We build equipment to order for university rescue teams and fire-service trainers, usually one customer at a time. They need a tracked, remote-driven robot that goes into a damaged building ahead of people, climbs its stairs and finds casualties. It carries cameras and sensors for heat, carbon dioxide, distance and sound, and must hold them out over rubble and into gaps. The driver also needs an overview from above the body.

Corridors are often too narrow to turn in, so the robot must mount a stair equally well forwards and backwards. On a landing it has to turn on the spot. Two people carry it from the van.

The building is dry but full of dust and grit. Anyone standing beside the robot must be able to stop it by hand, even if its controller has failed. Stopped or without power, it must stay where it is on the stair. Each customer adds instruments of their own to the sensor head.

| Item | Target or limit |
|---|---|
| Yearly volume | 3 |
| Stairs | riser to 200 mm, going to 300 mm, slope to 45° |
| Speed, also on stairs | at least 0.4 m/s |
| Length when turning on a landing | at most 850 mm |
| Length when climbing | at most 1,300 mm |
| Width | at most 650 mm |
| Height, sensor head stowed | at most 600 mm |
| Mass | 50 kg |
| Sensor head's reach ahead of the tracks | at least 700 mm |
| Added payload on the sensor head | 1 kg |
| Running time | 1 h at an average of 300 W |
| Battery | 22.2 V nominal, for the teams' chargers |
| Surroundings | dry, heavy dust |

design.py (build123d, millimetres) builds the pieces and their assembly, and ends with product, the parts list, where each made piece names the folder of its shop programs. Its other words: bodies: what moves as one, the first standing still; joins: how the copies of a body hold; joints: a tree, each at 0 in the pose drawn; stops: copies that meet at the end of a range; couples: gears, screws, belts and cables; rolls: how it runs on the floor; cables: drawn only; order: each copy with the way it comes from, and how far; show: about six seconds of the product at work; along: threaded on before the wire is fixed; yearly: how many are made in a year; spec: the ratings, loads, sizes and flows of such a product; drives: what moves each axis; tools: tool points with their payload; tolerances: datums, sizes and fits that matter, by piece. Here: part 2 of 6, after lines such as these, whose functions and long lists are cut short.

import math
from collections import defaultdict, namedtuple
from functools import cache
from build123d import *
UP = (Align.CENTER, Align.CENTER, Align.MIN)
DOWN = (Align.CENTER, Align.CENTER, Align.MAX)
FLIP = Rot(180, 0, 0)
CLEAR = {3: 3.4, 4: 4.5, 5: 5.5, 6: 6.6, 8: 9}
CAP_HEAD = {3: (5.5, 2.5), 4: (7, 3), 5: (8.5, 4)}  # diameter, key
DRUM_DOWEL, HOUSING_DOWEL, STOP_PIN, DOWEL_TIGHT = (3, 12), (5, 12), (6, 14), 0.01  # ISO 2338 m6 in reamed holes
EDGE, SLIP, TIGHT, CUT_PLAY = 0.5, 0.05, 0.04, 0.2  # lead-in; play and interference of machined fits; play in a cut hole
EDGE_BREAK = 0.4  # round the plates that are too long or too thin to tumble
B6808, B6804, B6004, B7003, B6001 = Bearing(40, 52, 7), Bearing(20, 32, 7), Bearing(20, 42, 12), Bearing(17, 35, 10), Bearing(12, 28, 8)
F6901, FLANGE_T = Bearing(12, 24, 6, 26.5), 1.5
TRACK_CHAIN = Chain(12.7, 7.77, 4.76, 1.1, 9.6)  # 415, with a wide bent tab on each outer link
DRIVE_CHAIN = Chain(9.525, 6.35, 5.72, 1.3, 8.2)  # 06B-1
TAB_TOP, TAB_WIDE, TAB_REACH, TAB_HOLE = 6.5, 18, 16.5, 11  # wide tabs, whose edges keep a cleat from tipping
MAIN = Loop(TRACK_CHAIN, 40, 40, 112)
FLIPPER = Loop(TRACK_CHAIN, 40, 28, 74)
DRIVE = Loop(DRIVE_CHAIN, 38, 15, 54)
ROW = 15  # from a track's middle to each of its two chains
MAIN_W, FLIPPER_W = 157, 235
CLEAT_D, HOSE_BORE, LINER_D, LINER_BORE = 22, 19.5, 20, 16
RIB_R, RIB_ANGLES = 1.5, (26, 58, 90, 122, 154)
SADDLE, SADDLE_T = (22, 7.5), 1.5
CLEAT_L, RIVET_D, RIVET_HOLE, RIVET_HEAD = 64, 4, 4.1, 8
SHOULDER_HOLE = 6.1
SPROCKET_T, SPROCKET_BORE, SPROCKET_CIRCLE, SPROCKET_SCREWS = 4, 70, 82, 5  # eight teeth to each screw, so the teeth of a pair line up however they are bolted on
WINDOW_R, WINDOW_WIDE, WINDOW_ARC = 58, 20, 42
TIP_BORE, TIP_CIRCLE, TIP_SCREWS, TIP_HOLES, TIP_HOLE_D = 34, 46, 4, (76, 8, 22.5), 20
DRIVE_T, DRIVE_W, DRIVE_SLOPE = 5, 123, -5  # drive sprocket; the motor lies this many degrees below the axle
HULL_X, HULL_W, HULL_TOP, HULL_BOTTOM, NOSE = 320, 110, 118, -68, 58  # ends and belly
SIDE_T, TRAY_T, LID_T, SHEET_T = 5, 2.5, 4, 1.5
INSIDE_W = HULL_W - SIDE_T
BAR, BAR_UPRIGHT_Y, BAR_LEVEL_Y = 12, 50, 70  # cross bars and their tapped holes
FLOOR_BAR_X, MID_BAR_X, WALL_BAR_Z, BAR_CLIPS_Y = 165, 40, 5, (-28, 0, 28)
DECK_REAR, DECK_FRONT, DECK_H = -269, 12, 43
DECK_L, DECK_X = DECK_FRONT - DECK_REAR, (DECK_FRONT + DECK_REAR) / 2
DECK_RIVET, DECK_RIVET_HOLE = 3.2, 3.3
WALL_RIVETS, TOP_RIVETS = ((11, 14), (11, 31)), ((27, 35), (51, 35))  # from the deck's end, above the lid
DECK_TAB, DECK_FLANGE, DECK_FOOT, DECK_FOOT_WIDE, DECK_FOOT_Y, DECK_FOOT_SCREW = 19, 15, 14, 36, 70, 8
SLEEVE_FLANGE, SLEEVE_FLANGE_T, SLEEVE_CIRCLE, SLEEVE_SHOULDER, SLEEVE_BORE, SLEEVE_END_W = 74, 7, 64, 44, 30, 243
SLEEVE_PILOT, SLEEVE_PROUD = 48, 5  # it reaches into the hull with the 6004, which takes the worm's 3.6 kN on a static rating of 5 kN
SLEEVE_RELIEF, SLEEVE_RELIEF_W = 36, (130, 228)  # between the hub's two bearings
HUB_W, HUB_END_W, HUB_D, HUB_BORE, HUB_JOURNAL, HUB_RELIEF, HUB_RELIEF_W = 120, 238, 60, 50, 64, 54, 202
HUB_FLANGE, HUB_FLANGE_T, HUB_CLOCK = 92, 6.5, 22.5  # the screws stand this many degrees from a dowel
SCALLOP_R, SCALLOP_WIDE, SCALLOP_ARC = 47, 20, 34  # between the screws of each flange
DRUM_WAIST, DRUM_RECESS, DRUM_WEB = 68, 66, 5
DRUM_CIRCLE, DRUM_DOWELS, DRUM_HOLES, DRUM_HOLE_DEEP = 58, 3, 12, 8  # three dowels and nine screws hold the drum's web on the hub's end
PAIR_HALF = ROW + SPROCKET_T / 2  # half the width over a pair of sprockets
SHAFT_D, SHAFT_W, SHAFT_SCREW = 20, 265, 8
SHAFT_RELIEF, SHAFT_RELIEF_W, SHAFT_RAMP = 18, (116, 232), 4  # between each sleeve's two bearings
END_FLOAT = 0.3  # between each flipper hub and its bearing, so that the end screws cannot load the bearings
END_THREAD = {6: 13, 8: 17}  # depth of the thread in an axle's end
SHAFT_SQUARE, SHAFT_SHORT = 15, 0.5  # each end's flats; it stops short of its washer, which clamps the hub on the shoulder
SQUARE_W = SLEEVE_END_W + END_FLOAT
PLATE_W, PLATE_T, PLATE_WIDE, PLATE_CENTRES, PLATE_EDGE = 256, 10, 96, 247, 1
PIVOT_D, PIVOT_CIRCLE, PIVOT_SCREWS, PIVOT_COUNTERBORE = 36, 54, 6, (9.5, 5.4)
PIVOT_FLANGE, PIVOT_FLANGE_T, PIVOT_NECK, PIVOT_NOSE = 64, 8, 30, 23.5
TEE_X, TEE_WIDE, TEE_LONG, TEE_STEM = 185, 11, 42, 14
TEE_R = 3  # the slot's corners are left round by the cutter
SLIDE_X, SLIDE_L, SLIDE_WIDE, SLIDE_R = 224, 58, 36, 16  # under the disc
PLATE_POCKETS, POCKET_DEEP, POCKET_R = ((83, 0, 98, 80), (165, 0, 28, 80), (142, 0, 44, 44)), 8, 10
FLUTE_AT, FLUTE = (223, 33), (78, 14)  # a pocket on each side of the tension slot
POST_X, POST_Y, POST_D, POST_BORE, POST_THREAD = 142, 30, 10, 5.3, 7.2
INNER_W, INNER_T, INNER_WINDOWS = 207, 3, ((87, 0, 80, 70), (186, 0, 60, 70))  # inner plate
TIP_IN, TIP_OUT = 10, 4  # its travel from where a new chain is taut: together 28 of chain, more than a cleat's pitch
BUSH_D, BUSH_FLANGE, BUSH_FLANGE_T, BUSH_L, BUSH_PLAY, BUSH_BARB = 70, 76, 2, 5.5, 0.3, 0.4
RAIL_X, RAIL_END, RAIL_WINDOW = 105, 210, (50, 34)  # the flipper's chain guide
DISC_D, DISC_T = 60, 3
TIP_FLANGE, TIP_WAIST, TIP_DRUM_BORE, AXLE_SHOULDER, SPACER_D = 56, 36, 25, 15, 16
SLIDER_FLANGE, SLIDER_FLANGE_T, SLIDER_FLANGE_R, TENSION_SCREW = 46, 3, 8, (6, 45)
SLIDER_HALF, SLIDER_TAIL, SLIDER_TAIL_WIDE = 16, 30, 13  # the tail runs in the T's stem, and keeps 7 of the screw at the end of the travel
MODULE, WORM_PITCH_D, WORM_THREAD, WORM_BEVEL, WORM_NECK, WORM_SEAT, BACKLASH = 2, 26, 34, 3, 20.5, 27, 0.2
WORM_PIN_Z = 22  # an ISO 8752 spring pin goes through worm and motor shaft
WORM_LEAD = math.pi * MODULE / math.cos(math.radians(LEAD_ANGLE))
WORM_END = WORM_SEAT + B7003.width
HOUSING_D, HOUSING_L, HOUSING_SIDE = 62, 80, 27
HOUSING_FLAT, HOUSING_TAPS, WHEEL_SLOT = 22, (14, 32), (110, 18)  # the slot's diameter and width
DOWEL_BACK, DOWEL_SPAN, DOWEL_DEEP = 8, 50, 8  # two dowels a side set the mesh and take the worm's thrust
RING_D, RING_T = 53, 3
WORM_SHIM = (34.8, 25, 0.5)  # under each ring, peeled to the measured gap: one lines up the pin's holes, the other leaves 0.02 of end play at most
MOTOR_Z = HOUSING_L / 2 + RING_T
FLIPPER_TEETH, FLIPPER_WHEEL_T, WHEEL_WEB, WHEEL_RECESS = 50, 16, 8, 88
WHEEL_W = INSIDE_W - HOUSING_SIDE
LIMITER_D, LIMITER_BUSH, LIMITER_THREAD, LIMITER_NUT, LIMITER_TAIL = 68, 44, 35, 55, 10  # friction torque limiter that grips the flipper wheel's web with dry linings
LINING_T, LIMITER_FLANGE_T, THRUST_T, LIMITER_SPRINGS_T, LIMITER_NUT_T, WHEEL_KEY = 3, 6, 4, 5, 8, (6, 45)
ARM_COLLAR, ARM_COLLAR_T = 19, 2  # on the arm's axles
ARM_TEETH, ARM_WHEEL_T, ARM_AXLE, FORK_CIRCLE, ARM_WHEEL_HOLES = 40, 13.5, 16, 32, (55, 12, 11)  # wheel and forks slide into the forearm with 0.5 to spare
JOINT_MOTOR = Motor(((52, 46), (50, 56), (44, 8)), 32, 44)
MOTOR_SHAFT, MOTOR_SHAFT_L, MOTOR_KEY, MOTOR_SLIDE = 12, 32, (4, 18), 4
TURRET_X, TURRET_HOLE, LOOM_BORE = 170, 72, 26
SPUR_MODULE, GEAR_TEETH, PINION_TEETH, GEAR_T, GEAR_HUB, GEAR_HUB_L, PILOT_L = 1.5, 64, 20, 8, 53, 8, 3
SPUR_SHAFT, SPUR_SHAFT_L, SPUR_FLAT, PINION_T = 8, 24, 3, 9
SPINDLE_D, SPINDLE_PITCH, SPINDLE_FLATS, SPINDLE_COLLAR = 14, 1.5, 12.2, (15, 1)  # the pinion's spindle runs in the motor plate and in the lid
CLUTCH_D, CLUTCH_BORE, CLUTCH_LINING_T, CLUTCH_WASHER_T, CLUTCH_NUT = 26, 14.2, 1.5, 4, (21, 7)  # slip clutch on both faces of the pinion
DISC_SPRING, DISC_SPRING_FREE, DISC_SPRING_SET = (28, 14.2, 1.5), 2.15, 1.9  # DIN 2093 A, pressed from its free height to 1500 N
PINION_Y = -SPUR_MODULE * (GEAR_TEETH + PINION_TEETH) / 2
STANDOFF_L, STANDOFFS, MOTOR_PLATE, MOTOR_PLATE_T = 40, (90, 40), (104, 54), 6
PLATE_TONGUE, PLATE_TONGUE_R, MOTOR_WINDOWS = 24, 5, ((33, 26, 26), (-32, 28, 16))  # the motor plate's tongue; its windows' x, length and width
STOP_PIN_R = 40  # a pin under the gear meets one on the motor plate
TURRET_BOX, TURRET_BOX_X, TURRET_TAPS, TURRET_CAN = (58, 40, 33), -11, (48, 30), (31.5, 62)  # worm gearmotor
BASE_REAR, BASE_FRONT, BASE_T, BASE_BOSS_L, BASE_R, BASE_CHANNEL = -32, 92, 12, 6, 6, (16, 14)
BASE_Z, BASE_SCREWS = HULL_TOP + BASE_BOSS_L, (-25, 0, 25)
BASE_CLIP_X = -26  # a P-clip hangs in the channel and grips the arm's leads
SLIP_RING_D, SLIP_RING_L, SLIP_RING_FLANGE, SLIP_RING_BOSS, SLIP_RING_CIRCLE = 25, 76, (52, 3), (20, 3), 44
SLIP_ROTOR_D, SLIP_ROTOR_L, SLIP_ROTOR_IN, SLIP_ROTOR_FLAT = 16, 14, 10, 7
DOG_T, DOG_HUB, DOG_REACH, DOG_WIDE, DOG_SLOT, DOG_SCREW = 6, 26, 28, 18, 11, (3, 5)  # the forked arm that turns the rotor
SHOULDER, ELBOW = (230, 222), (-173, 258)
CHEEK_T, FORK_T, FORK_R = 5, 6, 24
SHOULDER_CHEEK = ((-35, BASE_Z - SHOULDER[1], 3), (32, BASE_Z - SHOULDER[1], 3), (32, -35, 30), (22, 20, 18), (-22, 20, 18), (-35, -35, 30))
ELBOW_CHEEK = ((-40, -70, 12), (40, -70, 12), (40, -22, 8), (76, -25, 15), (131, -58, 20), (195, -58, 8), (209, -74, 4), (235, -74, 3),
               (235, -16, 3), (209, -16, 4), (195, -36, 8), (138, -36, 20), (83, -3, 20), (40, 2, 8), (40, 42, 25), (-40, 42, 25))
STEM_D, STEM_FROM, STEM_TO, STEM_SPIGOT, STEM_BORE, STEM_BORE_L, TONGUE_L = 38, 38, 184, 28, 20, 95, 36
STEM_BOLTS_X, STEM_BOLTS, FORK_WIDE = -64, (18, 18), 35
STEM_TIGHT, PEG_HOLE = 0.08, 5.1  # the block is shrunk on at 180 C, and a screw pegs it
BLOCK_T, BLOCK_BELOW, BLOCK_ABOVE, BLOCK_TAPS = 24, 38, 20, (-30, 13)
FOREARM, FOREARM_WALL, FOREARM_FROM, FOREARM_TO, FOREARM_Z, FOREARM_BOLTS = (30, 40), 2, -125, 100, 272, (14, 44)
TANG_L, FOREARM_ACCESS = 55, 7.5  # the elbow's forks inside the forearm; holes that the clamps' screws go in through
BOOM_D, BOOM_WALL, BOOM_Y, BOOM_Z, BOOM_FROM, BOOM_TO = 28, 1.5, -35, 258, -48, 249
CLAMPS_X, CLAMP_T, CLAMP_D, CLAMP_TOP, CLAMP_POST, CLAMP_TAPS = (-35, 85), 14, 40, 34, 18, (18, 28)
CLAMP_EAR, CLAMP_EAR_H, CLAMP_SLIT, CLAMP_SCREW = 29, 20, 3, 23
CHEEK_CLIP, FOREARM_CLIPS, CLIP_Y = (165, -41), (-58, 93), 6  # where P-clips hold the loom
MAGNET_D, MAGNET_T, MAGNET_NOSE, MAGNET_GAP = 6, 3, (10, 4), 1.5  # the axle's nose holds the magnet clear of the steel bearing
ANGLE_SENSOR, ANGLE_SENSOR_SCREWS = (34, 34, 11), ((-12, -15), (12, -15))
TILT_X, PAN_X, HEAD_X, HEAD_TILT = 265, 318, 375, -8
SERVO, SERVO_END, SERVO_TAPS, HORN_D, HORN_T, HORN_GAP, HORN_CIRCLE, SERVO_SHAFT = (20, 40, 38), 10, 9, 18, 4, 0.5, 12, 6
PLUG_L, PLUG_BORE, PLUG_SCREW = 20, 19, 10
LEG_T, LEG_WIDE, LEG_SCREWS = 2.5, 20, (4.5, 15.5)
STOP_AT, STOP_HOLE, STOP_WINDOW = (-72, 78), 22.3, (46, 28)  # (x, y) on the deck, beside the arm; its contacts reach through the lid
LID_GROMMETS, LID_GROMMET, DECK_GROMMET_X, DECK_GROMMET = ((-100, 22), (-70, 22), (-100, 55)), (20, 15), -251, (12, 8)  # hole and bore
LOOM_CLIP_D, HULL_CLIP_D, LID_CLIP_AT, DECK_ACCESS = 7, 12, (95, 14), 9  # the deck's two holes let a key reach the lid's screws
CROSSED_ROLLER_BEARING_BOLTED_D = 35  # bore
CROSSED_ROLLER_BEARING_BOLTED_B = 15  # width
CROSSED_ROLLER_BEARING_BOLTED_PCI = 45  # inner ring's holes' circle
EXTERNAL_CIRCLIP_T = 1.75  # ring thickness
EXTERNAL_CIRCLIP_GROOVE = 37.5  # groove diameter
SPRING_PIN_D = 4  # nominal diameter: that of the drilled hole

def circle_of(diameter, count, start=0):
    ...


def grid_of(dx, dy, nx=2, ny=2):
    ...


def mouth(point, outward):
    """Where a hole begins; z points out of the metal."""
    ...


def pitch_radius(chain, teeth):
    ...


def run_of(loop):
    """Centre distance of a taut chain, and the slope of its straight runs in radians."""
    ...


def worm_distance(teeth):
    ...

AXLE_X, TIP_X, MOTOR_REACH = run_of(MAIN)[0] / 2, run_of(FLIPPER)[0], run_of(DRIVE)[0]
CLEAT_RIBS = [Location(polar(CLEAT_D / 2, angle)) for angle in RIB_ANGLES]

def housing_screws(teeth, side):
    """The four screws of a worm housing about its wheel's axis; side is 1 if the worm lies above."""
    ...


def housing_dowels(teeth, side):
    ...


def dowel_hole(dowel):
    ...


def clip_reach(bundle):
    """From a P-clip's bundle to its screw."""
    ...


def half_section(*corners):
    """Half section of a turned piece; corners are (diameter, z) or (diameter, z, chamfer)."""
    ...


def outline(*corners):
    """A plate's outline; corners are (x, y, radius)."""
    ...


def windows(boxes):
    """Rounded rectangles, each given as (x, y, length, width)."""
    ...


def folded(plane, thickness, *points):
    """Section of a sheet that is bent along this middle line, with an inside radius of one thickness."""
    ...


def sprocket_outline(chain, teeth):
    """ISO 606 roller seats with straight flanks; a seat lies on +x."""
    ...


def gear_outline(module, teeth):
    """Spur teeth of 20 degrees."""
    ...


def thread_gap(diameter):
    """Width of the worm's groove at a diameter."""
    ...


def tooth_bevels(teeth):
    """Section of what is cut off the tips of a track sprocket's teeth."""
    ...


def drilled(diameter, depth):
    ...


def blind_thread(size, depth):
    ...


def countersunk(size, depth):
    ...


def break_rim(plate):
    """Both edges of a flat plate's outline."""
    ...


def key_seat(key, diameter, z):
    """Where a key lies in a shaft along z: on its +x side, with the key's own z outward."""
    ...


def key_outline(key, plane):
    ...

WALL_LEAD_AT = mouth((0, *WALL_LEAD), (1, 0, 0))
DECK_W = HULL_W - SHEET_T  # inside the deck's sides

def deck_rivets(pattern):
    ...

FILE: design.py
@cache
def make_deck_top():
    half, flange = SHEET_T / 2, DECK_L - 2 * (DECK_TAB + 1)
    side = ((DECK_W - half, DECK_H - half), (DECK_W - half, DECK_H - DECK_FLANGE))
    with BuildPart() as top:
        extrude(folded(Plane.YZ, SHEET_T, *[(-y, z) for y, z in reversed(side)], *side), amount=flange / 2, both=True)
        with BuildSketch(Plane.XY.offset(DECK_H - SHEET_T)):  # the ends reach over the walls, with a relief beside each bend
            Rectangle(DECK_L, 2 * DECK_W)
            with Locations((0, -DECK_W), (0, DECK_W)):
                Rectangle(flange + 4, 4 * SHEET_T, mode=Mode.SUBTRACT)
        extrude(amount=SHEET_T)
        with Locations(*[mouth((x, s * DECK_W, z), (0, s, 0)) for x, z in deck_rivets(TOP_RIVETS) for s in (-1, 1)]):
            drilled(DECK_RIVET_HOLE, SHEET_T)
        with Locations((DECK_GROMMET_X - DECK_X, 0, DECK_H)):
            drilled(DECK_GROMMET[0], SHEET_T)
        with Locations((STOP_AT[0] - DECK_X, STOP_AT[1], DECK_H)):
            drilled(STOP_HOLE, SHEET_T)
        with Locations(*[(-MID_BAR_X - DECK_X, s * BAR_UPRIGHT_Y, DECK_H) for s in (-1, 1)]):
            drilled(DECK_ACCESS, SHEET_T)
    return top.part


@cache
def make_deck_wall():
    """Its outer face lies on x = 0; the tabs point in and the feet out."""
    half = SHEET_T / 2
    side = ((-half, DECK_W - half), (-DECK_TAB, DECK_W - half))
    with BuildPart() as wall:
        extrude(folded(Plane.XY, SHEET_T, *[(x, -y) for x, y in reversed(side)], *side), amount=DECK_H - SHEET_T, dir=(0, 0, 1))
        with Locations((0, -DECK_FOOT_Y), (0, DECK_FOOT_Y)):
            Box(2 * SHEET_T, DECK_FOOT_WIDE + 4, 4 * SHEET_T, mode=Mode.SUBTRACT)
        for s in (-1, 1):
            extrude(folded(Plane.XZ.offset(s * DECK_FOOT_Y), SHEET_T, (-half, DECK_FOOT), (-half, half), (DECK_FOOT, half)), amount=DECK_FOOT_WIDE / 2, both=True)
        with Locations(*[(DECK_FOOT_SCREW, s * DECK_FOOT_Y, SHEET_T) for s in (-1, 1)]):
            drilled(CLEAR[4], SHEET_T)
        with Locations(*[mouth((-x, s * DECK_W, z), (0, s, 0)) for x, z in WALL_RIVETS for s in (-1, 1)]):
            drilled(DECK_RIVET_HOLE, SHEET_T)
        with Locations(WALL_LEAD_AT):
            drilled(DECK_GROMMET[0], SHEET_T)
    return wall.part


@cache
def make_deck_side():
    with BuildPart() as side:
        with BuildSketch():
            RectangleRounded(DECK_L, DECK_H, 1, align=(Align.CENTER, Align.MIN))
            with Locations(*deck_rivets(WALL_RIVETS + TOP_RIVETS)):
                Circle(DECK_RIVET_HOLE / 2, mode=Mode.SUBTRACT)
        extrude(amount=SHEET_T)
        break_rim(side)
    return side.part


# ---------------------------------------------------------------- Axles and tracks

def waist(full, relief, near, far):
    """Corners of a turned relief between two seats."""
    return [(full, near), (relief, near + SHAFT_RAMP), (relief, far - SHAFT_RAMP), (full, far)]


SLEEVE_W = INSIDE_W - SLEEVE_PROUD
SLEEVE_WAIST = waist(B6808.bore, SLEEVE_RELIEF, *[w - HULL_W for w in SLEEVE_RELIEF_W])


@cache
def make_sleeve():
    seat, end, clip = HUB_W - HULL_W, SLEEVE_END_W - HULL_W, HUB_END_W - HULL_W
    start, pilot = SLEEVE_W - HULL_W, SLEEVE_PILOT - SLIP
    groove = clip + EXTERNAL_CIRCLIP_T + 0.1  # DIN 471
    with BuildPart() as sleeve:
        revolve(half_section(
            (B6004.seat, start, EDGE), (pilot, start, EDGE), (pilot, 0), (SLEEVE_FLANGE, 0, EDGE), (SLEEVE_FLANGE, SLEEVE_FLANGE_T, EDGE),
            (SLEEVE_SHOULDER, SLEEVE_FLANGE_T), (SLEEVE_SHOULDER, seat), (B6808.bore, seat), *SLEEVE_WAIST, (B6808.bore, clip), (EXTERNAL_CIRCLIP_GROOVE, clip),
            (EXTERNAL_CIRCLIP_GROOVE, groove), (B6808.bore, groove), (B6808.bore, end, EDGE), (B6804.seat, end, EDGE), (B6804.seat, end - B6804.width),
            (SLEEVE_BORE, end - B6804.width), (SLEEVE_BORE, start + B6004.width), (B6004.seat, start + B6004.width)), axis=Axis.Z)
        with Locations(*[Pos(0, 0, SLEEVE_FLANGE_T) * at for at in circle_of(SLEEVE_CIRCLE, 6)]):
            drilled(5, SLEEVE_FLANGE_T)
    return sleeve.part


def spool(pilot, flange, waist):
    """Corners of two sprocket seats with their flanges, about the track's middle."""
    face = ROW - SPROCKET_T / 2
    half = [(waist, face - HUB_FLANGE_T), (flange, face - HUB_FLANGE_T), (flange, face, EDGE), (pilot, face), (pilot, PAIR_HALF, EDGE)]
    return [(d, -z, *edge) for d, z, *edge in reversed(half)] + half


def scallops(start=0):
    """What is milled out of a flange between its screws, the first of which stands at the angle `start`."""
    with BuildSketch() as flat:
        for k in range(SPROCKET_SCREWS):
            SlotArc(CenterArc((0, 0), SCALLOP_R, start + (k + 0.5) * 360 / SPROCKET_SCREWS - SCALLOP_ARC / 2, SCALLOP_ARC), SCALLOP_WIDE)
    return flat.sketch


DRUM_PINS = circle_of(DRUM_CIRCLE, DRUM_DOWELS)
DRUM_SCREWS = [at for k, at in enumerate(circle_of(DRUM_CIRCLE, DRUM_HOLES)) if k % (DRUM_HOLES // DRUM_DOWELS)]
HUB_END, DRUM_FACE = HUB_END_W - MAIN_W, HUB_END_W - FLIPPER_W  # where hub and drum meet, from the middle of each one's track


def main_hub_blank():
    """Half section before the flanges are scalloped; the flipper's bush and drum slide on to the journal."""
    start, far, journal = HUB_W - MAIN_W, HUB_RELIEF_W - MAIN_W, HUB_JOURNAL - SLIP
    return half_section(
        (B6808.seat, start, EDGE), (HUB_D, start, EDGE), (HUB_D, -PAIR_HALF - 3), (SPROCKET_BORE, -PAIR_HALF - 3, EDGE),
        *spool(SPROCKET_BORE, HUB_FLANGE, HUB_RELIEF)[1:], (HUB_RELIEF, PAIR_HALF), (HUB_RELIEF, far), (journal, far), (journal, HUB_END, EDGE),
        (B6808.seat, HUB_END, EDGE), (B6808.seat, HUB_END - B6808.width), (HUB_BORE, HUB_END - B6808.width), (HUB_BORE, start + B6808.width),
        (B6808.seat, start + B6808.width))


@cache
def make_main_hub():
    with BuildPart() as hub:
        revolve(main_hub_blank(), axis=Axis.Z)
        extrude(scallops(HUB_CLOCK), amount=ROW, both=True, mode=Mode.SUBTRACT)
        with Locations(*[Pos(0, 0, ROW) * at for at in circle_of(SPROCKET_CIRCLE, SPROCKET_SCREWS, HUB_CLOCK)]):
            drilled(4, 2 * ROW)
        with Locations(*[Pos(0, 0, HUB_END) * at for at in DRUM_SCREWS]):
            blind_thread(3, DRUM_HOLE_DEEP)
        with Locations(*[Pos(0, 0, HUB_END) * at for at in DRUM_PINS]):
            drilled(dowel_hole(DRUM_DOWEL), DRUM_HOLE_DEEP)
    return hub.part


def drum_blank():
    """Half section before the flanges are scalloped."""
    recess = DRUM_FACE + DRUM_WEB
    return half_section((HUB_JOURNAL, -PAIR_HALF, EDGE), *spool(SPROCKET_BORE, HUB_FLANGE, DRUM_WAIST), (DRUM_RECESS, PAIR_HALF, EDGE), (DRUM_RECESS, recess),
                        (B6808.outside, recess), (B6808.outside, DRUM_FACE), (HUB_JOURNAL, DRUM_FACE))


@cache
def make_flipper_drum():
    """The screws' grip alone carries over 100 N m; the dowels alone take the 60 N m peak at 46 MPa."""
    with BuildPart() as drum:
        revolve(drum_blank(), axis=Axis.Z)
        extrude(scallops(), amount=ROW, both=True, mode=Mode.SUBTRACT)
        with Locations(*[Pos(0, 0, ROW) * at for at in circle_of(SPROCKET_CIRCLE, SPROCKET_SCREWS)]):
            drilled(4, 2 * ROW)
        for holes, diameter in ((DRUM_SCREWS, CLEAR[3]), (DRUM_PINS, DRUM_DOWEL[0])):
            with Locations(*[Pos(0, 0, DRUM_FACE + DRUM_WEB) * at for at in holes]):
                drilled(diameter, DRUM_WEB)
    return drum.part


@cache
def make_track_sprocket():
    with BuildPart() as sprocket:
        with BuildSketch():
            add(sprocket_outline(TRACK_CHAIN, MAIN.teeth))
            Circle((SPROCKET_BORE + CUT_PLAY) / 2, mode=Mode.SUBTRACT)
            for k in range(SPROCKET_SCREWS):
                SlotArc(CenterArc((0, 0), WINDOW_R, (k + 0.5) * 360 / SPROCKET_SCREWS - WINDOW_ARC / 2, WINDOW_ARC), WINDOW_WIDE, mode=Mode.SUBTRACT)
        extrude(amount=SPROCKET_T)
        for bevel in tooth_bevels(MAIN.teeth):
            revolve(bevel, axis=Axis.Z, mode=Mode.SUBTRACT)
        with Locations(*[Pos(0, 0, SPROCKET_T) * at for at in circle_of(SPROCKET_CIRCLE, SPROCKET_SCREWS)]):
            countersunk(4, SPROCKET_T)
    return sprocket.part


@cache
def make_tip_sprocket():
    with BuildPart() as sprocket:
        with BuildSketch():
            add(sprocket_outline(TRACK_CHAIN, FLIPPER.far_teeth))
            Circle((TIP_BORE + CUT_PLAY) / 2, mode=Mode.SUBTRACT)
            with Locations(*circle_of(*TIP_HOLES)):
                Circle(TIP_HOLE_D / 2, mode=Mode.SUBTRACT)
        extrude(amount=SPROCKET_T)
        for bevel in tooth_bevels(FLIPPER.far_teeth):
            revolve(bevel, axis=Axis.Z, mode=Mode.SUBTRACT)
        with Locations(*[Pos(0, 0, SPROCKET_T) * at for at in circle_of(TIP_CIRCLE, TIP_SCREWS)]):
            countersunk(4, SPROCKET_T)
    return sprocket.part


@cache
def make_drive_sprocket():
    with BuildPart() as sprocket:
        with BuildSketch():
            add(sprocket_outline(DRIVE_CHAIN, DRIVE.teeth))
            Circle((HUB_D + CUT_PLAY) / 2, mode=Mode.SUBTRACT)
        extrude(amount=DRIVE_T)
        with Locations(*[Pos(0, 0, DRIVE_T) * at for at in circle_of(SPROCKET_CIRCLE, SPROCKET_SCREWS)]):
            countersunk(4, DRIVE_T)
    return sprocket.part


DRIVE_GAP = MAIN_W - PAIR_HALF - DRIVE_W - DRIVE_T / 2


def drive_spacer_blank():
    bore = SPROCKET_BORE + CUT_PLAY
    return half_section((bore, 0), (HUB_FLANGE, 0, EDGE), (HUB_FLANGE, DRIVE_GAP, EDGE), (bore, DRIVE_GAP, EDGE))


@cache
def make_drive_spacer():
    with BuildPart() as spacer:
        revolve(drive_spacer_blank(), axis=Axis.Z)
        extrude(scallops(), amount=DRIVE_GAP, both=True, mode=Mode.SUBTRACT)
        with Locations(*circle_of(SPROCKET_CIRCLE, SPROCKET_SCREWS)):
            Hole(CLEAR[4] / 2)
    return spacer.part


CLEAT_RIVETS = [mouth((0, -CLEAT_D / 2, s * (ROW + TAB_HOLE)), (0, 1, 0)) for s in (-1, 1)]  # on the channel's floor


def hose_outline():
    with BuildSketch() as hose:
        Circle(CLEAT_D / 2)
        with Locations(*CLEAT_RIBS):
            Circle(RIB_R)
    return hose.sketch


@cache
def make_cleat_hose():
    """The chain lies on its -y side."""
    with BuildPart() as hose:
        extrude(hose_outline(), amount=CLEAT_L / 2, both=True)
        Hole(HOSE_BORE / 2)
        with Locations(*[at * FLIP for at in CLEAT_RIVETS]):
            drilled(SHOULDER_HOLE, CLEAT_D / 2)
    return hose.part


@cache
def make_cleat_liner():
    with BuildPart() as liner:
        Cylinder(LINER_D / 2, CLEAT_L)
        Hole(LINER_BORE / 2)
        with Locations(*[at * FLIP for at in CLEAT_RIVETS]):
            drilled(SHOULDER_HOLE, CLEAT_D / 2)
    return liner.part


SADDLE_BACK = -CLEAT_D / 2 - SADDLE_T


@cache
def make_cleat_saddle():
    """About the cleat's axis; its legs pinch the hose and take the thrust of a stair's nose, 740 N at the peak with 208 MPa."""
    with BuildPart() as saddle:
        with BuildSketch():
            with Locations((0, SADDLE_BACK)):
                Rectangle(*SADDLE, align=(Align.CENTER, Align.MIN))
            with Locations((0, SADDLE_BACK + SADDLE_T)):
                Rectangle(SADDLE[0] - 2 * SADDLE_T, SADDLE[1], align=(Align.CENTER, Align.MIN), mode=Mode.SUBTRACT)
        extrude(amount=CLEAT_L / 2, both=True)
        with Locations(*CLEAT_RIVETS):
            drilled(RIVET_HOLE, SADDLE_T)
    return saddle.part


# ---------------------------------------------------------------- Flippers

LIMITER_GRIP = WHEEL_WEB / 2 + LINING_T  # from the wheel's middle to the back of each lining
LIMITER_NUT_Z = -LIMITER_GRIP - THRUST_T - LIMITER_SPRINGS_T
LIMITER_ENDS = (LIMITER_NUT_Z - LIMITER_NUT_T - LIMITER_TAIL, LIMITER_GRIP + LIMITER_FLANGE_T)
WHEEL_KEY_SEAT = key_seat(WHEEL_KEY, SHAFT_D, WHEEL_W + sum(LIMITER_ENDS) / 2)
SHAFT_END, SHAFT_WAIST = SHAFT_W - SHAFT_SHORT, waist(SHAFT_D, SHAFT_RELIEF, *SHAFT_RELIEF_W)


@cache
def make_flipper_shaft():
    with BuildPart() as shaft:
        half = [*SHAFT_WAIST, (SHAFT_D, SHAFT_END, EDGE), (0, SHAFT_END)]
        revolve(half_section(*[(d, -z, *edge) for d, z, *edge in reversed(half)], *half), axis=Axis.Z)
        with BuildSketch(Plane.XY.offset(SQUARE_W), Plane.XY.offset(-SHAFT_END)):
            Circle(SHAFT_D)
            Rectangle(SHAFT_SQUARE, SHAFT_SQUARE, mode=Mode.SUBTRACT)
        extrude(amount=SHAFT_END - SQUARE_W, mode=Mode.SUBTRACT)
        with Locations(*[mouth((0, 0, s * SHAFT_END), (0, 0, s)) for s in (-1, 1)]):
            blind_thread(SHAFT_SCREW, END_THREAD[SHAFT_SCREW])
        extrude(key_outline(WHEEL_KEY, WHEEL_KEY_SEAT), amount=WHEEL_KEY[0], mode=Mode.SUBTRACT)
    return shaft.part


def hub_blank():
    """Half section of a flipper's hub before its square is broached; z = 0 is the face that the plate is screwed to."""
    nose, end, bore, pilot = SQUARE_W - PLATE_W, SHAFT_W - PLATE_W, SHAFT_SQUARE + SLIP, PIVOT_D - SLIP
    return half_section((bore, nose, EDGE), (PIVOT_NOSE, nose), (PIVOT_NOSE, nose + 1), (PIVOT_NECK, nose + 1, EDGE), (PIVOT_NECK, -PIVOT_FLANGE_T),
                        (PIVOT_FLANGE, -PIVOT_FLANGE_T, EDGE), (PIVOT_FLANGE, 0, EDGE), (pilot, 0), (pilot, end, 1), (bore, end))


@cache
def make_flipper_hub():
    with BuildPart() as hub:
        revolve(hub_blank(), axis=Axis.Z)
        with Locations(*circle_of(PIVOT_CIRCLE, PIVOT_SCREWS, 30)):
            drilled(5, PIVOT_FLANGE_T)
        Box(SHAFT_SQUARE + SLIP, SHAFT_SQUARE + SLIP, PIVOT_FLANGE, mode=Mode.SUBTRACT)
    return hub.part


POSTS = [Pos(POST_X, s * POST_Y) for s in (-1, 1)]

def tension_slot():
    """The T that holds the tension screw and the window that the tip axle slides in, with its corners relieved."""
    with BuildSketch() as slot:
        with Locations((TEE_X, 0)):
            RectangleRounded(TEE_WIDE, TEE_LONG, TEE_R, align=(Align.MIN, Align.CENTER))
        with Locations((TEE_X + TEE_WIDE / 2, 0)):
            Rectangle(SLIDE_X - TEE_X, TEE_STEM, align=(Align.MIN, Align.CENTER))
        with Locations((SLIDE_X + SLIDE_L / 2, 0)):
            Rectangle(SLIDE_L, SLIDE_WIDE)
        with Locations((SLIDE_X + 1, SLIDE_WIDE / 2 - 1), (SLIDE_X + 1, 1 - SLIDE_WIDE / 2)):
            Circle(TEE_R, mode=Mode.ADD)
        fillet(slot.vertices().group_by(Axis.X)[-1], SLIDE_R)
    return slot.sketch


def plate_flutes():
    with BuildSketch() as flat:
        with Locations(*[(FLUTE_AT[0], s * FLUTE_AT[1]) for s in (-1, 1)]):
            SlotOverall(*FLUTE)
    return flat.sketch


@cache
def make_flipper_plate():
    with BuildPart() as plate:
        with BuildSketch():
            SlotCenterPoint((PLATE_CENTRES / 2, 0), (0, 0), PLATE_WIDE)
        extrude(amount=PLATE_T)
        chamfer(plate.edges().group_by(Axis.Z)[-1], PLATE_EDGE)
        chamfer(plate.edges().group_by(Axis.Z)[0], EDGE_BREAK)
        Hole(PIVOT_D / 2)
        extrude(tension_slot(), amount=PLATE_T, dir=(0, 0, 1), mode=Mode.SUBTRACT)
        with Locations(*[Pos(0, 0, PLATE_T) * at for at in circle_of(PIVOT_CIRCLE, PIVOT_SCREWS, 30)]):
            CounterBoreHole(CLEAR[5] / 2, PIVOT_COUNTERBORE[0] / 2, PIVOT_COUNTERBORE[1])
        chamfer(plate.faces().sort_by(Axis.Z)[-1].inner_wires().edges(), EDGE_BREAK)
        for pockets in (windows(PLATE_POCKETS), plate_flutes()):
            extrude(pockets, amount=POCKET_DEEP, mode=Mode.SUBTRACT)
        with Locations(*[at * FLIP for at in POSTS]):
            blind_thread(5, POST_THREAD)
    return plate.part


@cache
def make_inner_plate():
    with BuildPart() as plate:
        with BuildSketch():
            SlotCenterPoint((PLATE_CENTRES / 2, 0), (0, 0), PLATE_WIDE)
            Circle(BUSH_D / 2, mode=Mode.SUBTRACT)
            with Locations(*POSTS):
                Circle(CLEAR[5] / 2, mode=Mode.SUBTRACT)
            with Locations((TIP_X + (TIP_OUT - TIP_IN) / 2, 0)):
                SlotCenterToCenter(TIP_IN + TIP_OUT, B6001.bore + CUT_PLAY, mode=Mode.SUBTRACT)
        extrude(amount=INNER_T)
        extrude(windows(INNER_WINDOWS), amount=INNER_T, mode=Mode.SUBTRACT)
        chamfer(plate.edges(Select.LAST).filter_by(Plane.XY), EDGE_BREAK)
        break_rim(plate)
    return plate.part


@cache
def make_flipper_bush():
    bore, outside = HUB_JOURNAL + BUSH_PLAY, BUSH_D + 2 * TIGHT
    barb, back = BUSH_D + 2 * BUSH_BARB, -INNER_T - CUT_PLAY  # it snaps behind the plate
    with BuildPart() as bush:
        revolve(half_section((bore, -BUSH_L, EDGE), (BUSH_D - 1, -BUSH_L), (barb, back - 0.6), (barb, back), (outside, back), (outside, 0), (BUSH_FLANGE, 0),
                             (BUSH_FLANGE, BUSH_FLANGE_T), (bore, BUSH_FLANGE_T)), axis=Axis.Z)
    return bush.part


@cache
def make_flipper_guide():
    """The chain's rollers run on its edges."""
    slope = run_of(FLIPPER)[1]

    def edge(x):
        return (pitch_radius(TRACK_CHAIN, FLIPPER.teeth) - TRACK_CHAIN.roller / 2 - CUT_PLAY - x * math.sin(slope)) / math.cos(slope)

    half = ((RAIL_X, edge(RAIL_X), 10), (RAIL_END, edge(RAIL_END), 2), (RAIL_END - 30, FORK_R, 30))
    with BuildPart() as guide:
        with BuildSketch():
            add(outline(*[(x, -y, r) for x, y, r in half], *reversed(half)))
            with Locations(*POSTS):
                Circle(CLEAR[5] / 2, mode=Mode.SUBTRACT)
            with Locations((POST_X, 0)):
                RectangleRounded(*RAIL_WINDOW, POCKET_R, mode=Mode.SUBTRACT)
        extrude(amount=SPROCKET_T)
    return guide.part


TIP_SHOULDER = PAIR_HALF - B6001.width


@cache
def make_tip_drum():
    with BuildPart() as drum:
        revolve(half_section((B6001.seat, -PAIR_HALF, EDGE), *spool(TIP_BORE, TIP_FLANGE, TIP_WAIST), (B6001.seat, PAIR_HALF, EDGE), (B6001.seat, TIP_SHOULDER),
                             (TIP_DRUM_BORE, TIP_SHOULDER), (TIP_DRUM_BORE, -TIP_SHOULDER), (B6001.seat, -TIP_SHOULDER)), axis=Axis.Z)
        with Locations(*circle_of(TIP_CIRCLE, TIP_SCREWS)):
            Hole(4 / 2)
    return drum.part


TIP_AXLE = (INNER_W + 1 - FLIPPER_W, PLATE_W + PLATE_T - 1 - FLIPPER_W)  # it ends short of both discs


@cache
def make_tip_axle():
    start, end = TIP_AXLE
    with BuildPart() as axle:
        revolve(half_section((0, start), (B6001.bore, start, EDGE), (B6001.bore, -TIP_SHOULDER), (AXLE_SHOULDER, -TIP_SHOULDER), (AXLE_SHOULDER, TIP_SHOULDER),
                             (B6001.bore, TIP_SHOULDER), (B6001.bore, end, EDGE), (0, end)), axis=Axis.Z)
        with Locations(mouth((0, 0, start), (0, 0, -1)), (0, 0, end)):
            blind_thread(6, END_THREAD[6])
    return axle.part


TIP_GAP = FLIPPER_W - PAIR_HALF - INNER_W - INNER_T


@cache
def make_tip_spacer():
    bore = B6001.bore + CUT_PLAY
    with BuildPart() as spacer:
        revolve(half_section((bore, 0), (SPACER_D, 0), (SPACER_D, TIP_GAP), (bore, TIP_GAP)), axis=Axis.Z)
    return spacer.part


SLIDER_L, SLIDER_BOSS = PLATE_T - 0.5, PLATE_W - FLIPPER_W - PAIR_HALF
SLIDER_SCREW_AT, SLIDER_NOSE_AT = mouth((-SLIDER_TAIL, 0, PLATE_T / 2), (-1, 0, 0)), mouth((SLIDER_HALF, 0, PLATE_T / 2), (1, 0, 0))


def slider_tongue():
    side, tail = (SLIDE_WIDE - CUT_PLAY) / 2, SLIDER_TAIL_WIDE / 2
    half = ((-SLIDER_TAIL, tail, 1), (-SLIDER_HALF, tail, 5), (-SLIDER_HALF, side, 3), (SLIDER_HALF, side, SLIDE_R))
    return outline(*[(x, -y, r) for x, y, r in half], *reversed(half))


def slider_flange():
    with BuildSketch() as flange:
        with Locations(((SLIDER_HALF - SLIDER_TAIL) / 2, 0)):
            RectangleRounded(SLIDER_HALF + SLIDER_TAIL, SLIDER_FLANGE, SLIDER_FLANGE_R)
    return flange.sketch


@cache
def make_tip_slider():
    """z = 0 bears on the plate's inner face. The tension screw's thread is in the tail."""
    with BuildPart() as slider:
        extrude(slider_tongue(), amount=SLIDER_L, dir=(0, 0, 1))
        chamfer(slider.edges().group_by(Axis.Z)[-1], EDGE)
        extrude(slider_flange(), amount=-SLIDER_FLANGE_T)
        Cylinder(SPACER_D / 2, SLIDER_BOSS, align=DOWN)
        Hole((B6001.bore + SLIP) / 2)
        with Locations(SLIDER_NOSE_AT):
            drilled(CLEAR[TENSION_SCREW[0]], 2 * SLIDER_HALF)
        with Locations(SLIDER_SCREW_AT):
            drilled(TENSION_SCREW[0], SLIDER_TAIL - SLIDER_HALF)
    return slider.part


@cache
def make_tip_disc():
    with BuildPart() as disc:
        Cylinder(DISC_D / 2, DISC_T, align=UP)
        Hole(CLEAR[6] / 2)
    return disc.part


# ---------------------------------------------------------------- Worm drives: z runs toward the motor and x toward the wheel

WORM_BORE_L = WORM_END - MOTOR_Z + MOTOR_SHAFT_L + 2
WORM_ROOT, WORM_TIP = WORM_PITCH_D - 2.5 * MODULE, WORM_PITCH_D + 2 * MODULE
WORM_PIN_AT = Location(Plane(origin=(0, 0, WORM_PIN_Z), x_dir=(0, 0, 1), z_dir=(0, 1, 0)))  # the pin's slot lies in the line of its load


def worm_blank():
    """Half section before the thread is cut."""
    half = [(WORM_TIP, WORM_THREAD / 2 - WORM_BEVEL), (WORM_NECK, WORM_THREAD / 2), (WORM_NECK, WORM_SEAT), (B7003.bore, WORM_SEAT), (B7003.bore, WORM_END - EDGE),
            (B7003.bore - 2 * EDGE, WORM_END), (0, WORM_END)]
    return [(d, -z) for d, z in reversed(half)] + half


@cache
def make_worm():
    over = WORM_TIP + 1
    with BuildPart() as turn:
        with BuildSketch(Plane.XZ):
            Polygon(*[(d / 2, s * thread_gap(d) / 2) for d, s in ((WORM_ROOT, -1), (over, -1), (over, 1), (WORM_ROOT, 1))], align=None)
        sweep(path=Edge.make_helix(WORM_LEAD, WORM_LEAD, WORM_PITCH_D / 2), is_frenet=True)
    with BuildPart() as worm:
        revolve(half_section(*worm_blank()), axis=Axis.Z)
        for k in range(-4, 4):
            with Locations((0, 0, k * WORM_LEAD)):
                add(turn.part, mode=Mode.SUBTRACT)
        with Locations((0, 0, WORM_END)):
            drilled(MOTOR_SHAFT + SLIP, WORM_BORE_L)
        with Locations(WORM_PIN_AT):
            Hole(SPRING_PIN_D / 2)
    return worm.part


@cache
def make_worm_housing():
    end = HOUSING_L / 2
    with BuildPart() as housing:
        revolve(half_section((B7003.seat, -end, EDGE), (HOUSING_D, -end, EDGE), (HOUSING_D, end, EDGE), (B7003.seat, end, EDGE)), axis=Axis.Z)
        with Locations((HOUSING_FLAT, 0, 0)):
            Box(HOUSING_D, 2 * HOUSING_SIDE, HOUSING_L, align=(Align.MAX, Align.CENTER, Align.CENTER), mode=Mode.INTERSECT)
        with Locations(mouth((worm_distance(FLIPPER_TEETH), 0, 0), (0, 1, 0))):
            Cylinder(WHEEL_SLOT[0] / 2, WHEEL_SLOT[1], mode=Mode.SUBTRACT)
        with Locations(WORM_PIN_AT):
            Hole(CLEAR[6] / 2)  # a punch drives the worm's pin in and out here
        with Locations(*[mouth((-DOWEL_BACK, s * HOUSING_SIDE, t * DOWEL_SPAN / 2), (0, s, 0)) for s in (-1, 1) for t in (-1, 1)]):
            drilled(dowel_hole(HOUSING_DOWEL), DOWEL_DEEP)
        with Locations(*circle_of(JOINT_MOTOR.circle, 4, 45)):
            Hole(CLEAR[5] / 2)
        with Locations(Plane.XZ):
            with GridLocations(*HOUSING_TAPS, 2, 2):
                Hole(5 / 2)
    return housing.part


@cache
def make_worm_ring():
    """Holds a bearing in the housing, over a shim, and centres the motor."""
    bore, spigot, reach = JOINT_MOTOR.boss + SLIP, B7003.seat - SLIP, WORM_END + WORM_SHIM[2] - HOUSING_L / 2
    with BuildPart() as ring:
        revolve(half_section((bore, reach), (spigot, reach, 0.3), (spigot, 0), (RING_D, 0), (RING_D, RING_T), (bore, RING_T)), axis=Axis.Z)
        with Locations(*circle_of(JOINT_MOTOR.circle, 4, 45)):
            Hole(CLEAR[5] / 2)
    return ring.part


# ---------------------------------------------------------------- Turret

@cache
def make_turret_gear():
    pilot, face = CROSSED_ROLLER_BEARING_BOLTED_D - SLIP, GEAR_T + GEAR_HUB_L
    with BuildPart() as gear:
        extrude(gear_outline(SPUR_MODULE, GEAR_TEETH), amount=GEAR_T, dir=(0, 0, 1))
        revolve(half_section((0, GEAR_T), (GEAR_HUB, GEAR_T), (GEAR_HUB, face, EDGE), (pilot, face), (pilot, face + PILOT_L, EDGE), (0, face + PILOT_L)), axis=Axis.Z)
        Hole(LOOM_BORE / 2)
        with Locations(*circle_of(CROSSED_ROLLER_BEARING_BOLTED_PCI, 4)):
            Hole(CLEAR[4] / 2)
        with Locations((0, STOP_PIN_R)):
            Hole(dowel_hole(STOP_PIN) / 2)
    return gear.part


RING_Z = HULL_TOP - CROSSED_ROLLER_BEARING_BOLTED_B
GEAR_Z, TURRET_MOTOR_Z = RING_Z - GEAR_HUB_L - GEAR_T, HULL_TOP - STANDOFF_L - MOTOR_PLATE_T
# Along the spindle, from the motor's face
PINION_Z = GEAR_Z + (GEAR_T - PINION_T) / 2 - TURRET_MOTOR_Z
CLUTCH_WASHER_Z = PINION_Z + PINION_T + CLUTCH_LINING_T
CLUTCH_NUT_Z = CLUTCH_WASHER_Z + CLUTCH_WASHER_T + 2 * DISC_SPRING_SET
SPINDLE_FLATS_Z = CLUTCH_WASHER_Z - CLUTCH_LINING_T / 2
SPINDLE_FOOT, SPINDLE_HEAD = MOTOR_PLATE_T + FLANGE_T, HULL_TOP - TURRET_MOTOR_Z - FLANGE_T - END_FLOAT  # its shoulders at the two bearings
SPINDLE_ENDS = (SPINDLE_FOOT - F6901.width, SPINDLE_HEAD + F6901.width)
SPINDLE_SOCKET = (SPUR_SHAFT + CUT_PLAY, F6901.width)  # takes the round part of the motor's shaft


def spindle_bore():
    """A D, so that the motor shaft's flat carries the torque."""
    with BuildSketch() as bore:
        Circle((SPUR_SHAFT + SLIP) / 2)
        with Locations((SPUR_FLAT + SLIP / 2, 0)):
            Rectangle(SPUR_SHAFT, SPUR_SHAFT, align=(Align.MIN, Align.CENTER), mode=Mode.SUBTRACT)
    return bore.sketch


def spindle_blank():
    """Half section before the bore is broached and the flats are milled."""
    (start, end), collar, flange, hole = SPINDLE_ENDS, SPINDLE_FOOT + SPINDLE_COLLAR[1], PINION_Z - CLUTCH_LINING_T, 2 * SPUR_FLAT
    return half_section((hole, start), (F6901.bore, start, EDGE), (F6901.bore, SPINDLE_FOOT), (SPINDLE_COLLAR[0], SPINDLE_FOOT), (SPINDLE_COLLAR[0], collar),
                        (CLUTCH_D, collar, EDGE), (CLUTCH_D, flange), (SPINDLE_D, flange), (SPINDLE_D, SPINDLE_HEAD, EDGE), (F6901.bore, SPINDLE_HEAD),
                        (F6901.bore, end, EDGE), (hole, end))


@cache
def make_turret_spindle():
    """Its own two bearings take the mesh's side load, so that the motor's shaft gives only torque. Two flats drive the clutch's washer."""
    with BuildPart() as spindle:
        revolve(spindle_blank(), axis=Axis.Z)
        extrude(spindle_bore(), amount=SPINDLE_ENDS[1], mode=Mode.SUBTRACT)
        with Locations(Pos(0, 0, SPINDLE_ENDS[0]) * FLIP):
            drilled(*SPINDLE_SOCKET)
        with Locations(*[(s * (SPINDLE_FLATS + SPINDLE_D) / 2, 0, SPINDLE_FLATS_Z) for s in (-1, 1)]):
            Box(SPINDLE_D, SPINDLE_D, SPINDLE_HEAD, align=UP, mode=Mode.SUBTRACT)
    return spindle.part


@cache
def make_turret_pinion():
    """Only the clutch's linings drive it. Its teeth run on a dry film of molybdenum disulphide, which keeps them free of grease."""
    with BuildPart() as pinion:
        extrude(gear_outline(SPUR_MODULE, PINION_TEETH), amount=PINION_T, dir=(0, 0, 1))
        Hole((SPINDLE_D + SLIP) / 2)
    return pinion.part


@cache
def make_clutch_washer():
    with BuildPart() as washer:
        with BuildSketch() as bore:
            Circle(CLUTCH_BORE / 2)
            Rectangle(SPINDLE_FLATS + CUT_PLAY, CLUTCH_D, mode=Mode.INTERSECT)
        Cylinder(CLUTCH_D / 2, CLUTCH_WASHER_T, align=UP)
        extrude(bore.sketch, amount=CLUTCH_WASHER_T, mode=Mode.SUBTRACT)
    return washer.part


def turret_motor_screws():
    return [Pos(TURRET_BOX_X, 0) * at for at in grid_of(*TURRET_TAPS)]


FIXED_PIN_AT, SLIP_RING_AT = Pos(0, -PINION_Y - STOP_PIN_R), Pos(0, -PINION_Y)
SLIP_RING_SCREWS = circle_of(SLIP_RING_CIRCLE, 3, 90)


@cache
def make_motor_plate():
    """A tongue reaches under the gear with the stop pin and the slip ring."""
    with BuildPart() as plate:
        with BuildSketch() as flat:
            Polygon(*[(SLIP_RING_AT * at).position for at in SLIP_RING_SCREWS], align=None)
            offset(amount=PLATE_TONGUE_R)
            Rectangle(PLATE_TONGUE, -PINION_Y, align=(Align.CENTER, Align.MIN))
            RectangleRounded(*MOTOR_PLATE, 6)
            fillet(flat.vertices().filter_by(lambda corner: math.isclose(abs(corner.X), PLATE_TONGUE / 2)), PLATE_TONGUE_R)
            for x, length, width in MOTOR_WINDOWS:
                with Locations((x, 0)):
                    RectangleRounded(length, width, 4, mode=Mode.SUBTRACT)
            with Locations(SLIP_RING_AT):
                Circle((SLIP_RING_BOSS[0] + CUT_PLAY) / 2, mode=Mode.SUBTRACT)
                with Locations(*SLIP_RING_SCREWS):
                    Circle(3 / 2, mode=Mode.SUBTRACT)
            with Locations(FIXED_PIN_AT):
                Circle(dowel_hole(STOP_PIN) / 2, mode=Mode.SUBTRACT)
            Circle(F6901.seat / 2, mode=Mode.SUBTRACT)
            with Locations(*grid_of(*STANDOFFS), *turret_motor_screws()):
                Circle(CLEAR[4] / 2, mode=Mode.SUBTRACT)
        extrude(amount=MOTOR_PLATE_T)
    return plate.part


@cache
def make_drive_dog():
    """Sits on the flat of the slip ring's rotor. Its slot straddles the head of one of the gear's screws, so that the rotor gets torque but need not be in line."""
    with BuildPart() as dog:
        with BuildSketch(mode=Mode.PRIVATE) as bore:
            Circle((SLIP_ROTOR_D + CUT_PLAY) / 2)
            with Locations((-SLIP_ROTOR_FLAT - CUT_PLAY / 2, 0)):
                Rectangle(SLIP_ROTOR_D, SLIP_ROTOR_D, align=(Align.MAX, Align.CENTER), mode=Mode.SUBTRACT)
        with BuildSketch():
            Circle(DOG_HUB / 2)
            RectangleRounded(DOG_REACH, DOG_WIDE, 2, align=(Align.MIN, Align.CENTER))
            add(bore.sketch, mode=Mode.SUBTRACT)
            with Locations((DOG_REACH, 0)):
                SlotOverall(2 * DOG_SLOT, CAP_HEAD[4][0] + 2 * CUT_PLAY, mode=Mode.SUBTRACT)
        extrude(amount=DOG_T)
        with Locations(mouth((-DOG_HUB / 2, 0, DOG_T / 2), (-1, 0, 0))):
            drilled(DOG_SCREW[0], DOG_HUB / 2)
    return dog.part


BASE_BOLTS, BASE_COUNTERBORE = circle_of(CROSSED_ROLLER_BEARING_BOLTED_PCI, 4, 45), (8, 5)
BASE_CLIP_SCREW = Pos(BASE_CLIP_X, clip_reach(HULL_CLIP_D))


@cache
def make_turret_base():
    pilot = CROSSED_ROLLER_BEARING_BOLTED_D - SLIP
    with BuildPart() as base:
        with BuildSketch():
            with Locations((BASE_REAR, 0)):
                Rectangle(BASE_FRONT - BASE_REAR, 2 * HOUSING_SIDE, align=(Align.MIN, Align.CENTER))
        extrude(amount=BASE_T)
        fillet(base.edges().filter_by(Axis.Z).group_by(Axis.X)[0], BASE_R)
        Cylinder(GEAR_HUB / 2, BASE_BOSS_L, align=DOWN)
        Cylinder(pilot / 2, BASE_BOSS_L + PILOT_L, align=DOWN)
        chamfer(base.edges().sort_by(Axis.Z)[0], EDGE)
        Hole(LOOM_BORE / 2)
        with Locations((0, 0, BASE_T)):
            Box(-BASE_REAR, *BASE_CHANNEL, align=(Align.MAX, Align.CENTER, Align.MAX), mode=Mode.SUBTRACT)  # the loom leaves here
            with Locations(*BASE_BOLTS):
                CounterBoreHole(CLEAR[4] / 2, BASE_COUNTERBORE[0] / 2, BASE_COUNTERBORE[1])
            with Locations(BASE_CLIP_SCREW):
                blind_thread(4, 8)
        with Locations(*[mouth((SHOULDER[0] - TURRET_X + x, s * HOUSING_SIDE, BASE_T / 2), (0, s, 0)) for x in BASE_SCREWS for s in (-1, 1)]):
            blind_thread(5, 13)
    return base.part


# ---------------------------------------------------------------- Arm

FORK_BOLTS, FORK_FACE = circle_of(FORK_CIRCLE, 4, 45), ARM_WHEEL_T / 2 + FORK_T
SHOULDER_FEET = [Pos(x, BASE_Z + BASE_T / 2 - SHOULDER[1]) for x in BASE_SCREWS]
ELBOW_FEET = [Pos(STEM_FROM + BLOCK_T / 2 - ELBOW[0], SHOULDER[1] + z - ELBOW[1]) for z in BLOCK_TAPS]
STEM_BOLT_PLACES = [Pos(STEM_BOLTS_X, 0) * at for at in grid_of(*STEM_BOLTS)]
TANG_BOLT_PLACES = [Pos(FOREARM_FROM + x - ELBOW[0], FOREARM_Z - ELBOW[1]) for x in FOREARM_BOLTS]


def cheek(corners, feet, clips=()):
    with BuildPart() as plate:
        with BuildSketch():
            add(outline(*corners))
            Circle(F6901.seat / 2, mode=Mode.SUBTRACT)
            with Locations(*housing_screws(ARM_TEETH, -1), *feet):
                Circle(CLEAR[5] / 2, mode=Mode.SUBTRACT)
            with Locations(*housing_dowels(ARM_TEETH, -1)):
                Circle(dowel_hole(HOUSING_DOWEL) / 2, mode=Mode.SUBTRACT)
            with Locations(*ANGLE_SENSOR_SCREWS):
                Circle(3 / 2, mode=Mode.SUBTRACT)
            for x, z in clips:
                with Locations((x, z - clip_reach(LOOM_CLIP_D))):
                    Circle(4 / 2, mode=Mode.SUBTRACT)
        extrude(amount=CHEEK_T)
    return plate.part


@cache
def make_shoulder_cheek():
    return cheek(SHOULDER_CHEEK, SHOULDER_FEET)


@cache
def make_elbow_cheek():
    return cheek(ELBOW_CHEEK, ELBOW_FEET, [CHEEK_CLIP])


@cache
def make_shoulder_fork():
    reach = SHOULDER[0] - STEM_TO + TONGUE_L - 1
    with BuildPart() as fork:
        with BuildSketch() as flat:
            Circle(FORK_R)
            Rectangle(reach, FORK_WIDE, align=(Align.MAX, Align.CENTER))
            fillet(flat.vertices().group_by(Axis.X)[1], 15)
            fillet(flat.vertices().group_by(Axis.X)[0], 2)
            Circle((ARM_AXLE + CUT_PLAY) / 2, mode=Mode.SUBTRACT)
            with Locations(*FORK_BOLTS, *STEM_BOLT_PLACES):
                Circle(CLEAR[5] / 2, mode=Mode.SUBTRACT)
        extrude(amount=FORK_T)
    return fork.part


@cache
def make_elbow_fork():
    start, middle, half = FOREARM_FROM - ELBOW[0], FOREARM_Z - ELBOW[1], FOREARM[1] / 2 - FOREARM_WALL - 2 * CUT_PLAY
    with BuildPart() as fork:
        with BuildSketch():
            add(outline((-FORK_R, -FORK_R, FORK_R - 1), (FORK_R - 4, -FORK_R, FORK_R), (start - 8, middle - half, 10), (start + TANG_L, middle - half, 3),
                        (start + TANG_L, middle + half, 3), (-FORK_R, middle + half, FORK_R + 4)))
            Circle((ARM_AXLE + CUT_PLAY) / 2, mode=Mode.SUBTRACT)
            with Locations(*FORK_BOLTS, *TANG_BOLT_PLACES):
                Circle(CLEAR[5] / 2, mode=Mode.SUBTRACT)
        extrude(amount=FORK_T)
    return fork.part


AXLE_STEP = HOUSING_SIDE - FLANGE_T
AXLE_END = AXLE_STEP + F6901.width
MAGNET_FACE = AXLE_END + MAGNET_NOSE[1]


@cache
def make_arm_axle():
    """Non-magnetic. The wheel is pressed on from -z, until it shuts one fork against the collar."""
    seat, free, collar = ARM_AXLE + TIGHT, ARM_AXLE - 2 * SLIP, FORK_FACE + ARM_COLLAR_T
    with BuildPart() as axle:
        revolve(half_section((0, -AXLE_END), (F6901.bore, -AXLE_END, EDGE), (F6901.bore, -AXLE_STEP), (free, -AXLE_STEP, 0.3), (free, -ARM_WHEEL_T / 2 - 1),
                             (seat, -ARM_WHEEL_T / 2), (seat, FORK_FACE), (ARM_COLLAR, FORK_FACE), (ARM_COLLAR, collar, EDGE), (free, collar), (free, AXLE_STEP, 0.3),
                             (F6901.bore, AXLE_STEP), (F6901.bore, AXLE_END, EDGE), (MAGNET_NOSE[0], AXLE_END), (MAGNET_NOSE[0], MAGNET_FACE, EDGE), (0, MAGNET_FACE)), axis=Axis.Z)
        with Locations((0, 0, MAGNET_FACE)):
            drilled(MAGNET_D + 2 * SLIP, MAGNET_T)
    return axle.part


STEM_L = STEM_TO - STEM_FROM


@cache
def make_arm_stem():
    """z runs from the spigot toward the shoulder; the tongue's flats face along y."""
    spigot = STEM_SPIGOT + STEM_TIGHT
    with BuildPart() as stem:
        revolve(half_section((STEM_BORE, 0), (spigot, 0, 1), (spigot, BLOCK_T), (STEM_D, BLOCK_T, EDGE), (STEM_D, STEM_L, EDGE), (0, STEM_L),
                             (0, STEM_BORE_L), (STEM_BORE, STEM_BORE_L)), axis=Axis.Z)
        with Locations(*[(0, s * (ARM_WHEEL_T + STEM_D) / 2, STEM_L) for s in (-1, 1)]):
            Box(STEM_D, STEM_D, TONGUE_L, align=DOWN, mode=Mode.SUBTRACT)
        with Locations(*[mouth((at.position.Y, 0, SHOULDER[0] + at.position.X - STEM_FROM), (0, 1, 0)) for at in STEM_BOLT_PLACES]):
            Hole(CLEAR[5] / 2)
        with Locations(mouth((spigot / 2, 0, BLOCK_T / 2), (1, 0, 0))):
            drilled(PEG_HOLE, spigot / 2)
    return stem.part


@cache
def make_elbow_block():
    """z runs along the stem and y up."""
    with BuildPart() as block:
        with BuildSketch():
            with Locations((0, -BLOCK_BELOW)):
                RectangleRounded(2 * HOUSING_SIDE, BLOCK_BELOW + BLOCK_ABOVE, 2, align=(Align.CENTER, Align.MIN))
            Circle(STEM_SPIGOT / 2, mode=Mode.SUBTRACT)
        extrude(amount=BLOCK_T)
        with Locations(*[mouth((s * HOUSING_SIDE, y, BLOCK_T / 2), (s, 0, 0)) for y in BLOCK_TAPS for s in (-1, 1)]):
            blind_thread(5, 13)
        with Locations(mouth((0, BLOCK_ABOVE, BLOCK_T / 2), (0, 1, 0))):
            drilled(5, BLOCK_ABOVE)
    return block.part


@cache
def make_forearm():
    with BuildPart() as forearm:
        with BuildSketch(Plane.YZ):
            Rectangle(*FOREARM)
            Rectangle(FOREARM[0] - 2 * FOREARM_WALL, FOREARM[1] - 2 * FOREARM_WALL, mode=Mode.SUBTRACT)
        extrude(amount=FOREARM_TO - FOREARM_FROM)
        with Locations(*[mouth((x, 0, 0), (0, 1, 0)) for x in FOREARM_BOLTS]):
            Hole(CLEAR[5] / 2)
        with Locations(*[mouth((x - FOREARM_FROM, FOREARM[0] / 2, BOOM_Z + z - FOREARM_Z), (0, 1, 0)) for x in CLAMPS_X for z in CLAMP_TAPS]):
            drilled(CLEAR[4], FOREARM[0])
            drilled(FOREARM_ACCESS, FOREARM_WALL)
        with Locations(*[(x - FOREARM_FROM, CLIP_Y - clip_reach(LOOM_CLIP_D), FOREARM[1] / 2) for x in FOREARM_CLIPS]):
            drilled(RIVET_HOLE, FOREARM_WALL)
    return forearm.part


@cache
def make_boom():
    length = BOOM_TO - BOOM_FROM
    with BuildPart() as boom:
        with BuildSketch(Plane.YZ):
            Circle(BOOM_D / 2)
            Circle(BOOM_D / 2 - BOOM_WALL, mode=Mode.SUBTRACT)
        extrude(amount=length)
        with Locations(mouth((length - PLUG_SCREW, 0, 0), (0, 1, 0))):
            Hole(CLEAR[3] / 2)
    return boom.part


def clamp_outline():
    with BuildSketch() as flat:
        Circle(CLAMP_D / 2)
        with Locations((CLAMP_D / 2, 0)):
            Rectangle(CLAMP_POST, CLAMP_TOP, align=(Align.MAX, Align.MIN))
        Rectangle(CLAMP_EAR, CLAMP_EAR_H, align=(Align.MAX, Align.CENTER))
        fillet(flat.vertices().filter_by(lambda v: v.X < CLAMP_D / 4 and abs(v.center().length - CLAMP_D / 2) < 0.01), 3)
        fillet(flat.vertices().group_by(Axis.X)[0] + flat.vertices().group_by(Axis.Y)[-1], 1.5)
    return flat.sketch


@cache
def make_boom_clamp():
    """x points to the forearm and y up."""
    with BuildPart() as clamp:
        extrude(clamp_outline(), amount=CLAMP_T / 2, both=True)
        Hole(BOOM_D / 2)
        Box(CLAMP_EAR, CLAMP_SLIT, CLAMP_T, align=(Align.MAX, Align.CENTER, Align.CENTER), mode=Mode.SUBTRACT)
        with Locations(mouth((-CLAMP_SCREW, CLAMP_EAR_H / 2, 0), (0, 1, 0))):
            drilled(CLEAR[4], CLAMP_EAR_H / 2)
            drilled(4, CLAMP_EAR_H)
        with Locations(*[mouth((CLAMP_D / 2, y, 0), (1, 0, 0)) for y in CLAMP_TAPS]):
            blind_thread(4, 11.5)
    return clamp.part


# ---------------------------------------------------------------- Head

PLUG_FLANGE = TILT_X - SERVO[0] / 2 - BOOM_TO
SERVO_SCREWS, HORN_SCREWS = grid_of(SERVO_TAPS, SERVO_TAPS), circle_of(HORN_CIRCLE, 4, 45)


@cache
def make_wrist_plug():
    spigot, floor = BOOM_D - 2 * BOOM_WALL - CUT_PLAY, PLUG_FLANGE - LEG_T
    with BuildPart() as plug:
        revolve(half_section((PLUG_BORE, -PLUG_L), (spigot, -PLUG_L, EDGE), (spigot, 0), (BOOM_D, 0), (BOOM_D, PLUG_FLANGE, EDGE), (0, PLUG_FLANGE),
                             (0, floor), (PLUG_BORE, floor)), axis=Axis.Z)
        with Locations(*[Pos(0, 0, PLUG_FLANGE) * at for at in SERVO_SCREWS]):
            drilled(CLEAR[3], LEG_T)
        with Locations(mouth((0, 0, -PLUG_SCREW), (0, 1, 0))):
            Hole(3 / 2)
    return plug.part

YOKE_WEB = PAN_X - SERVO[0] / 2 - TILT_X
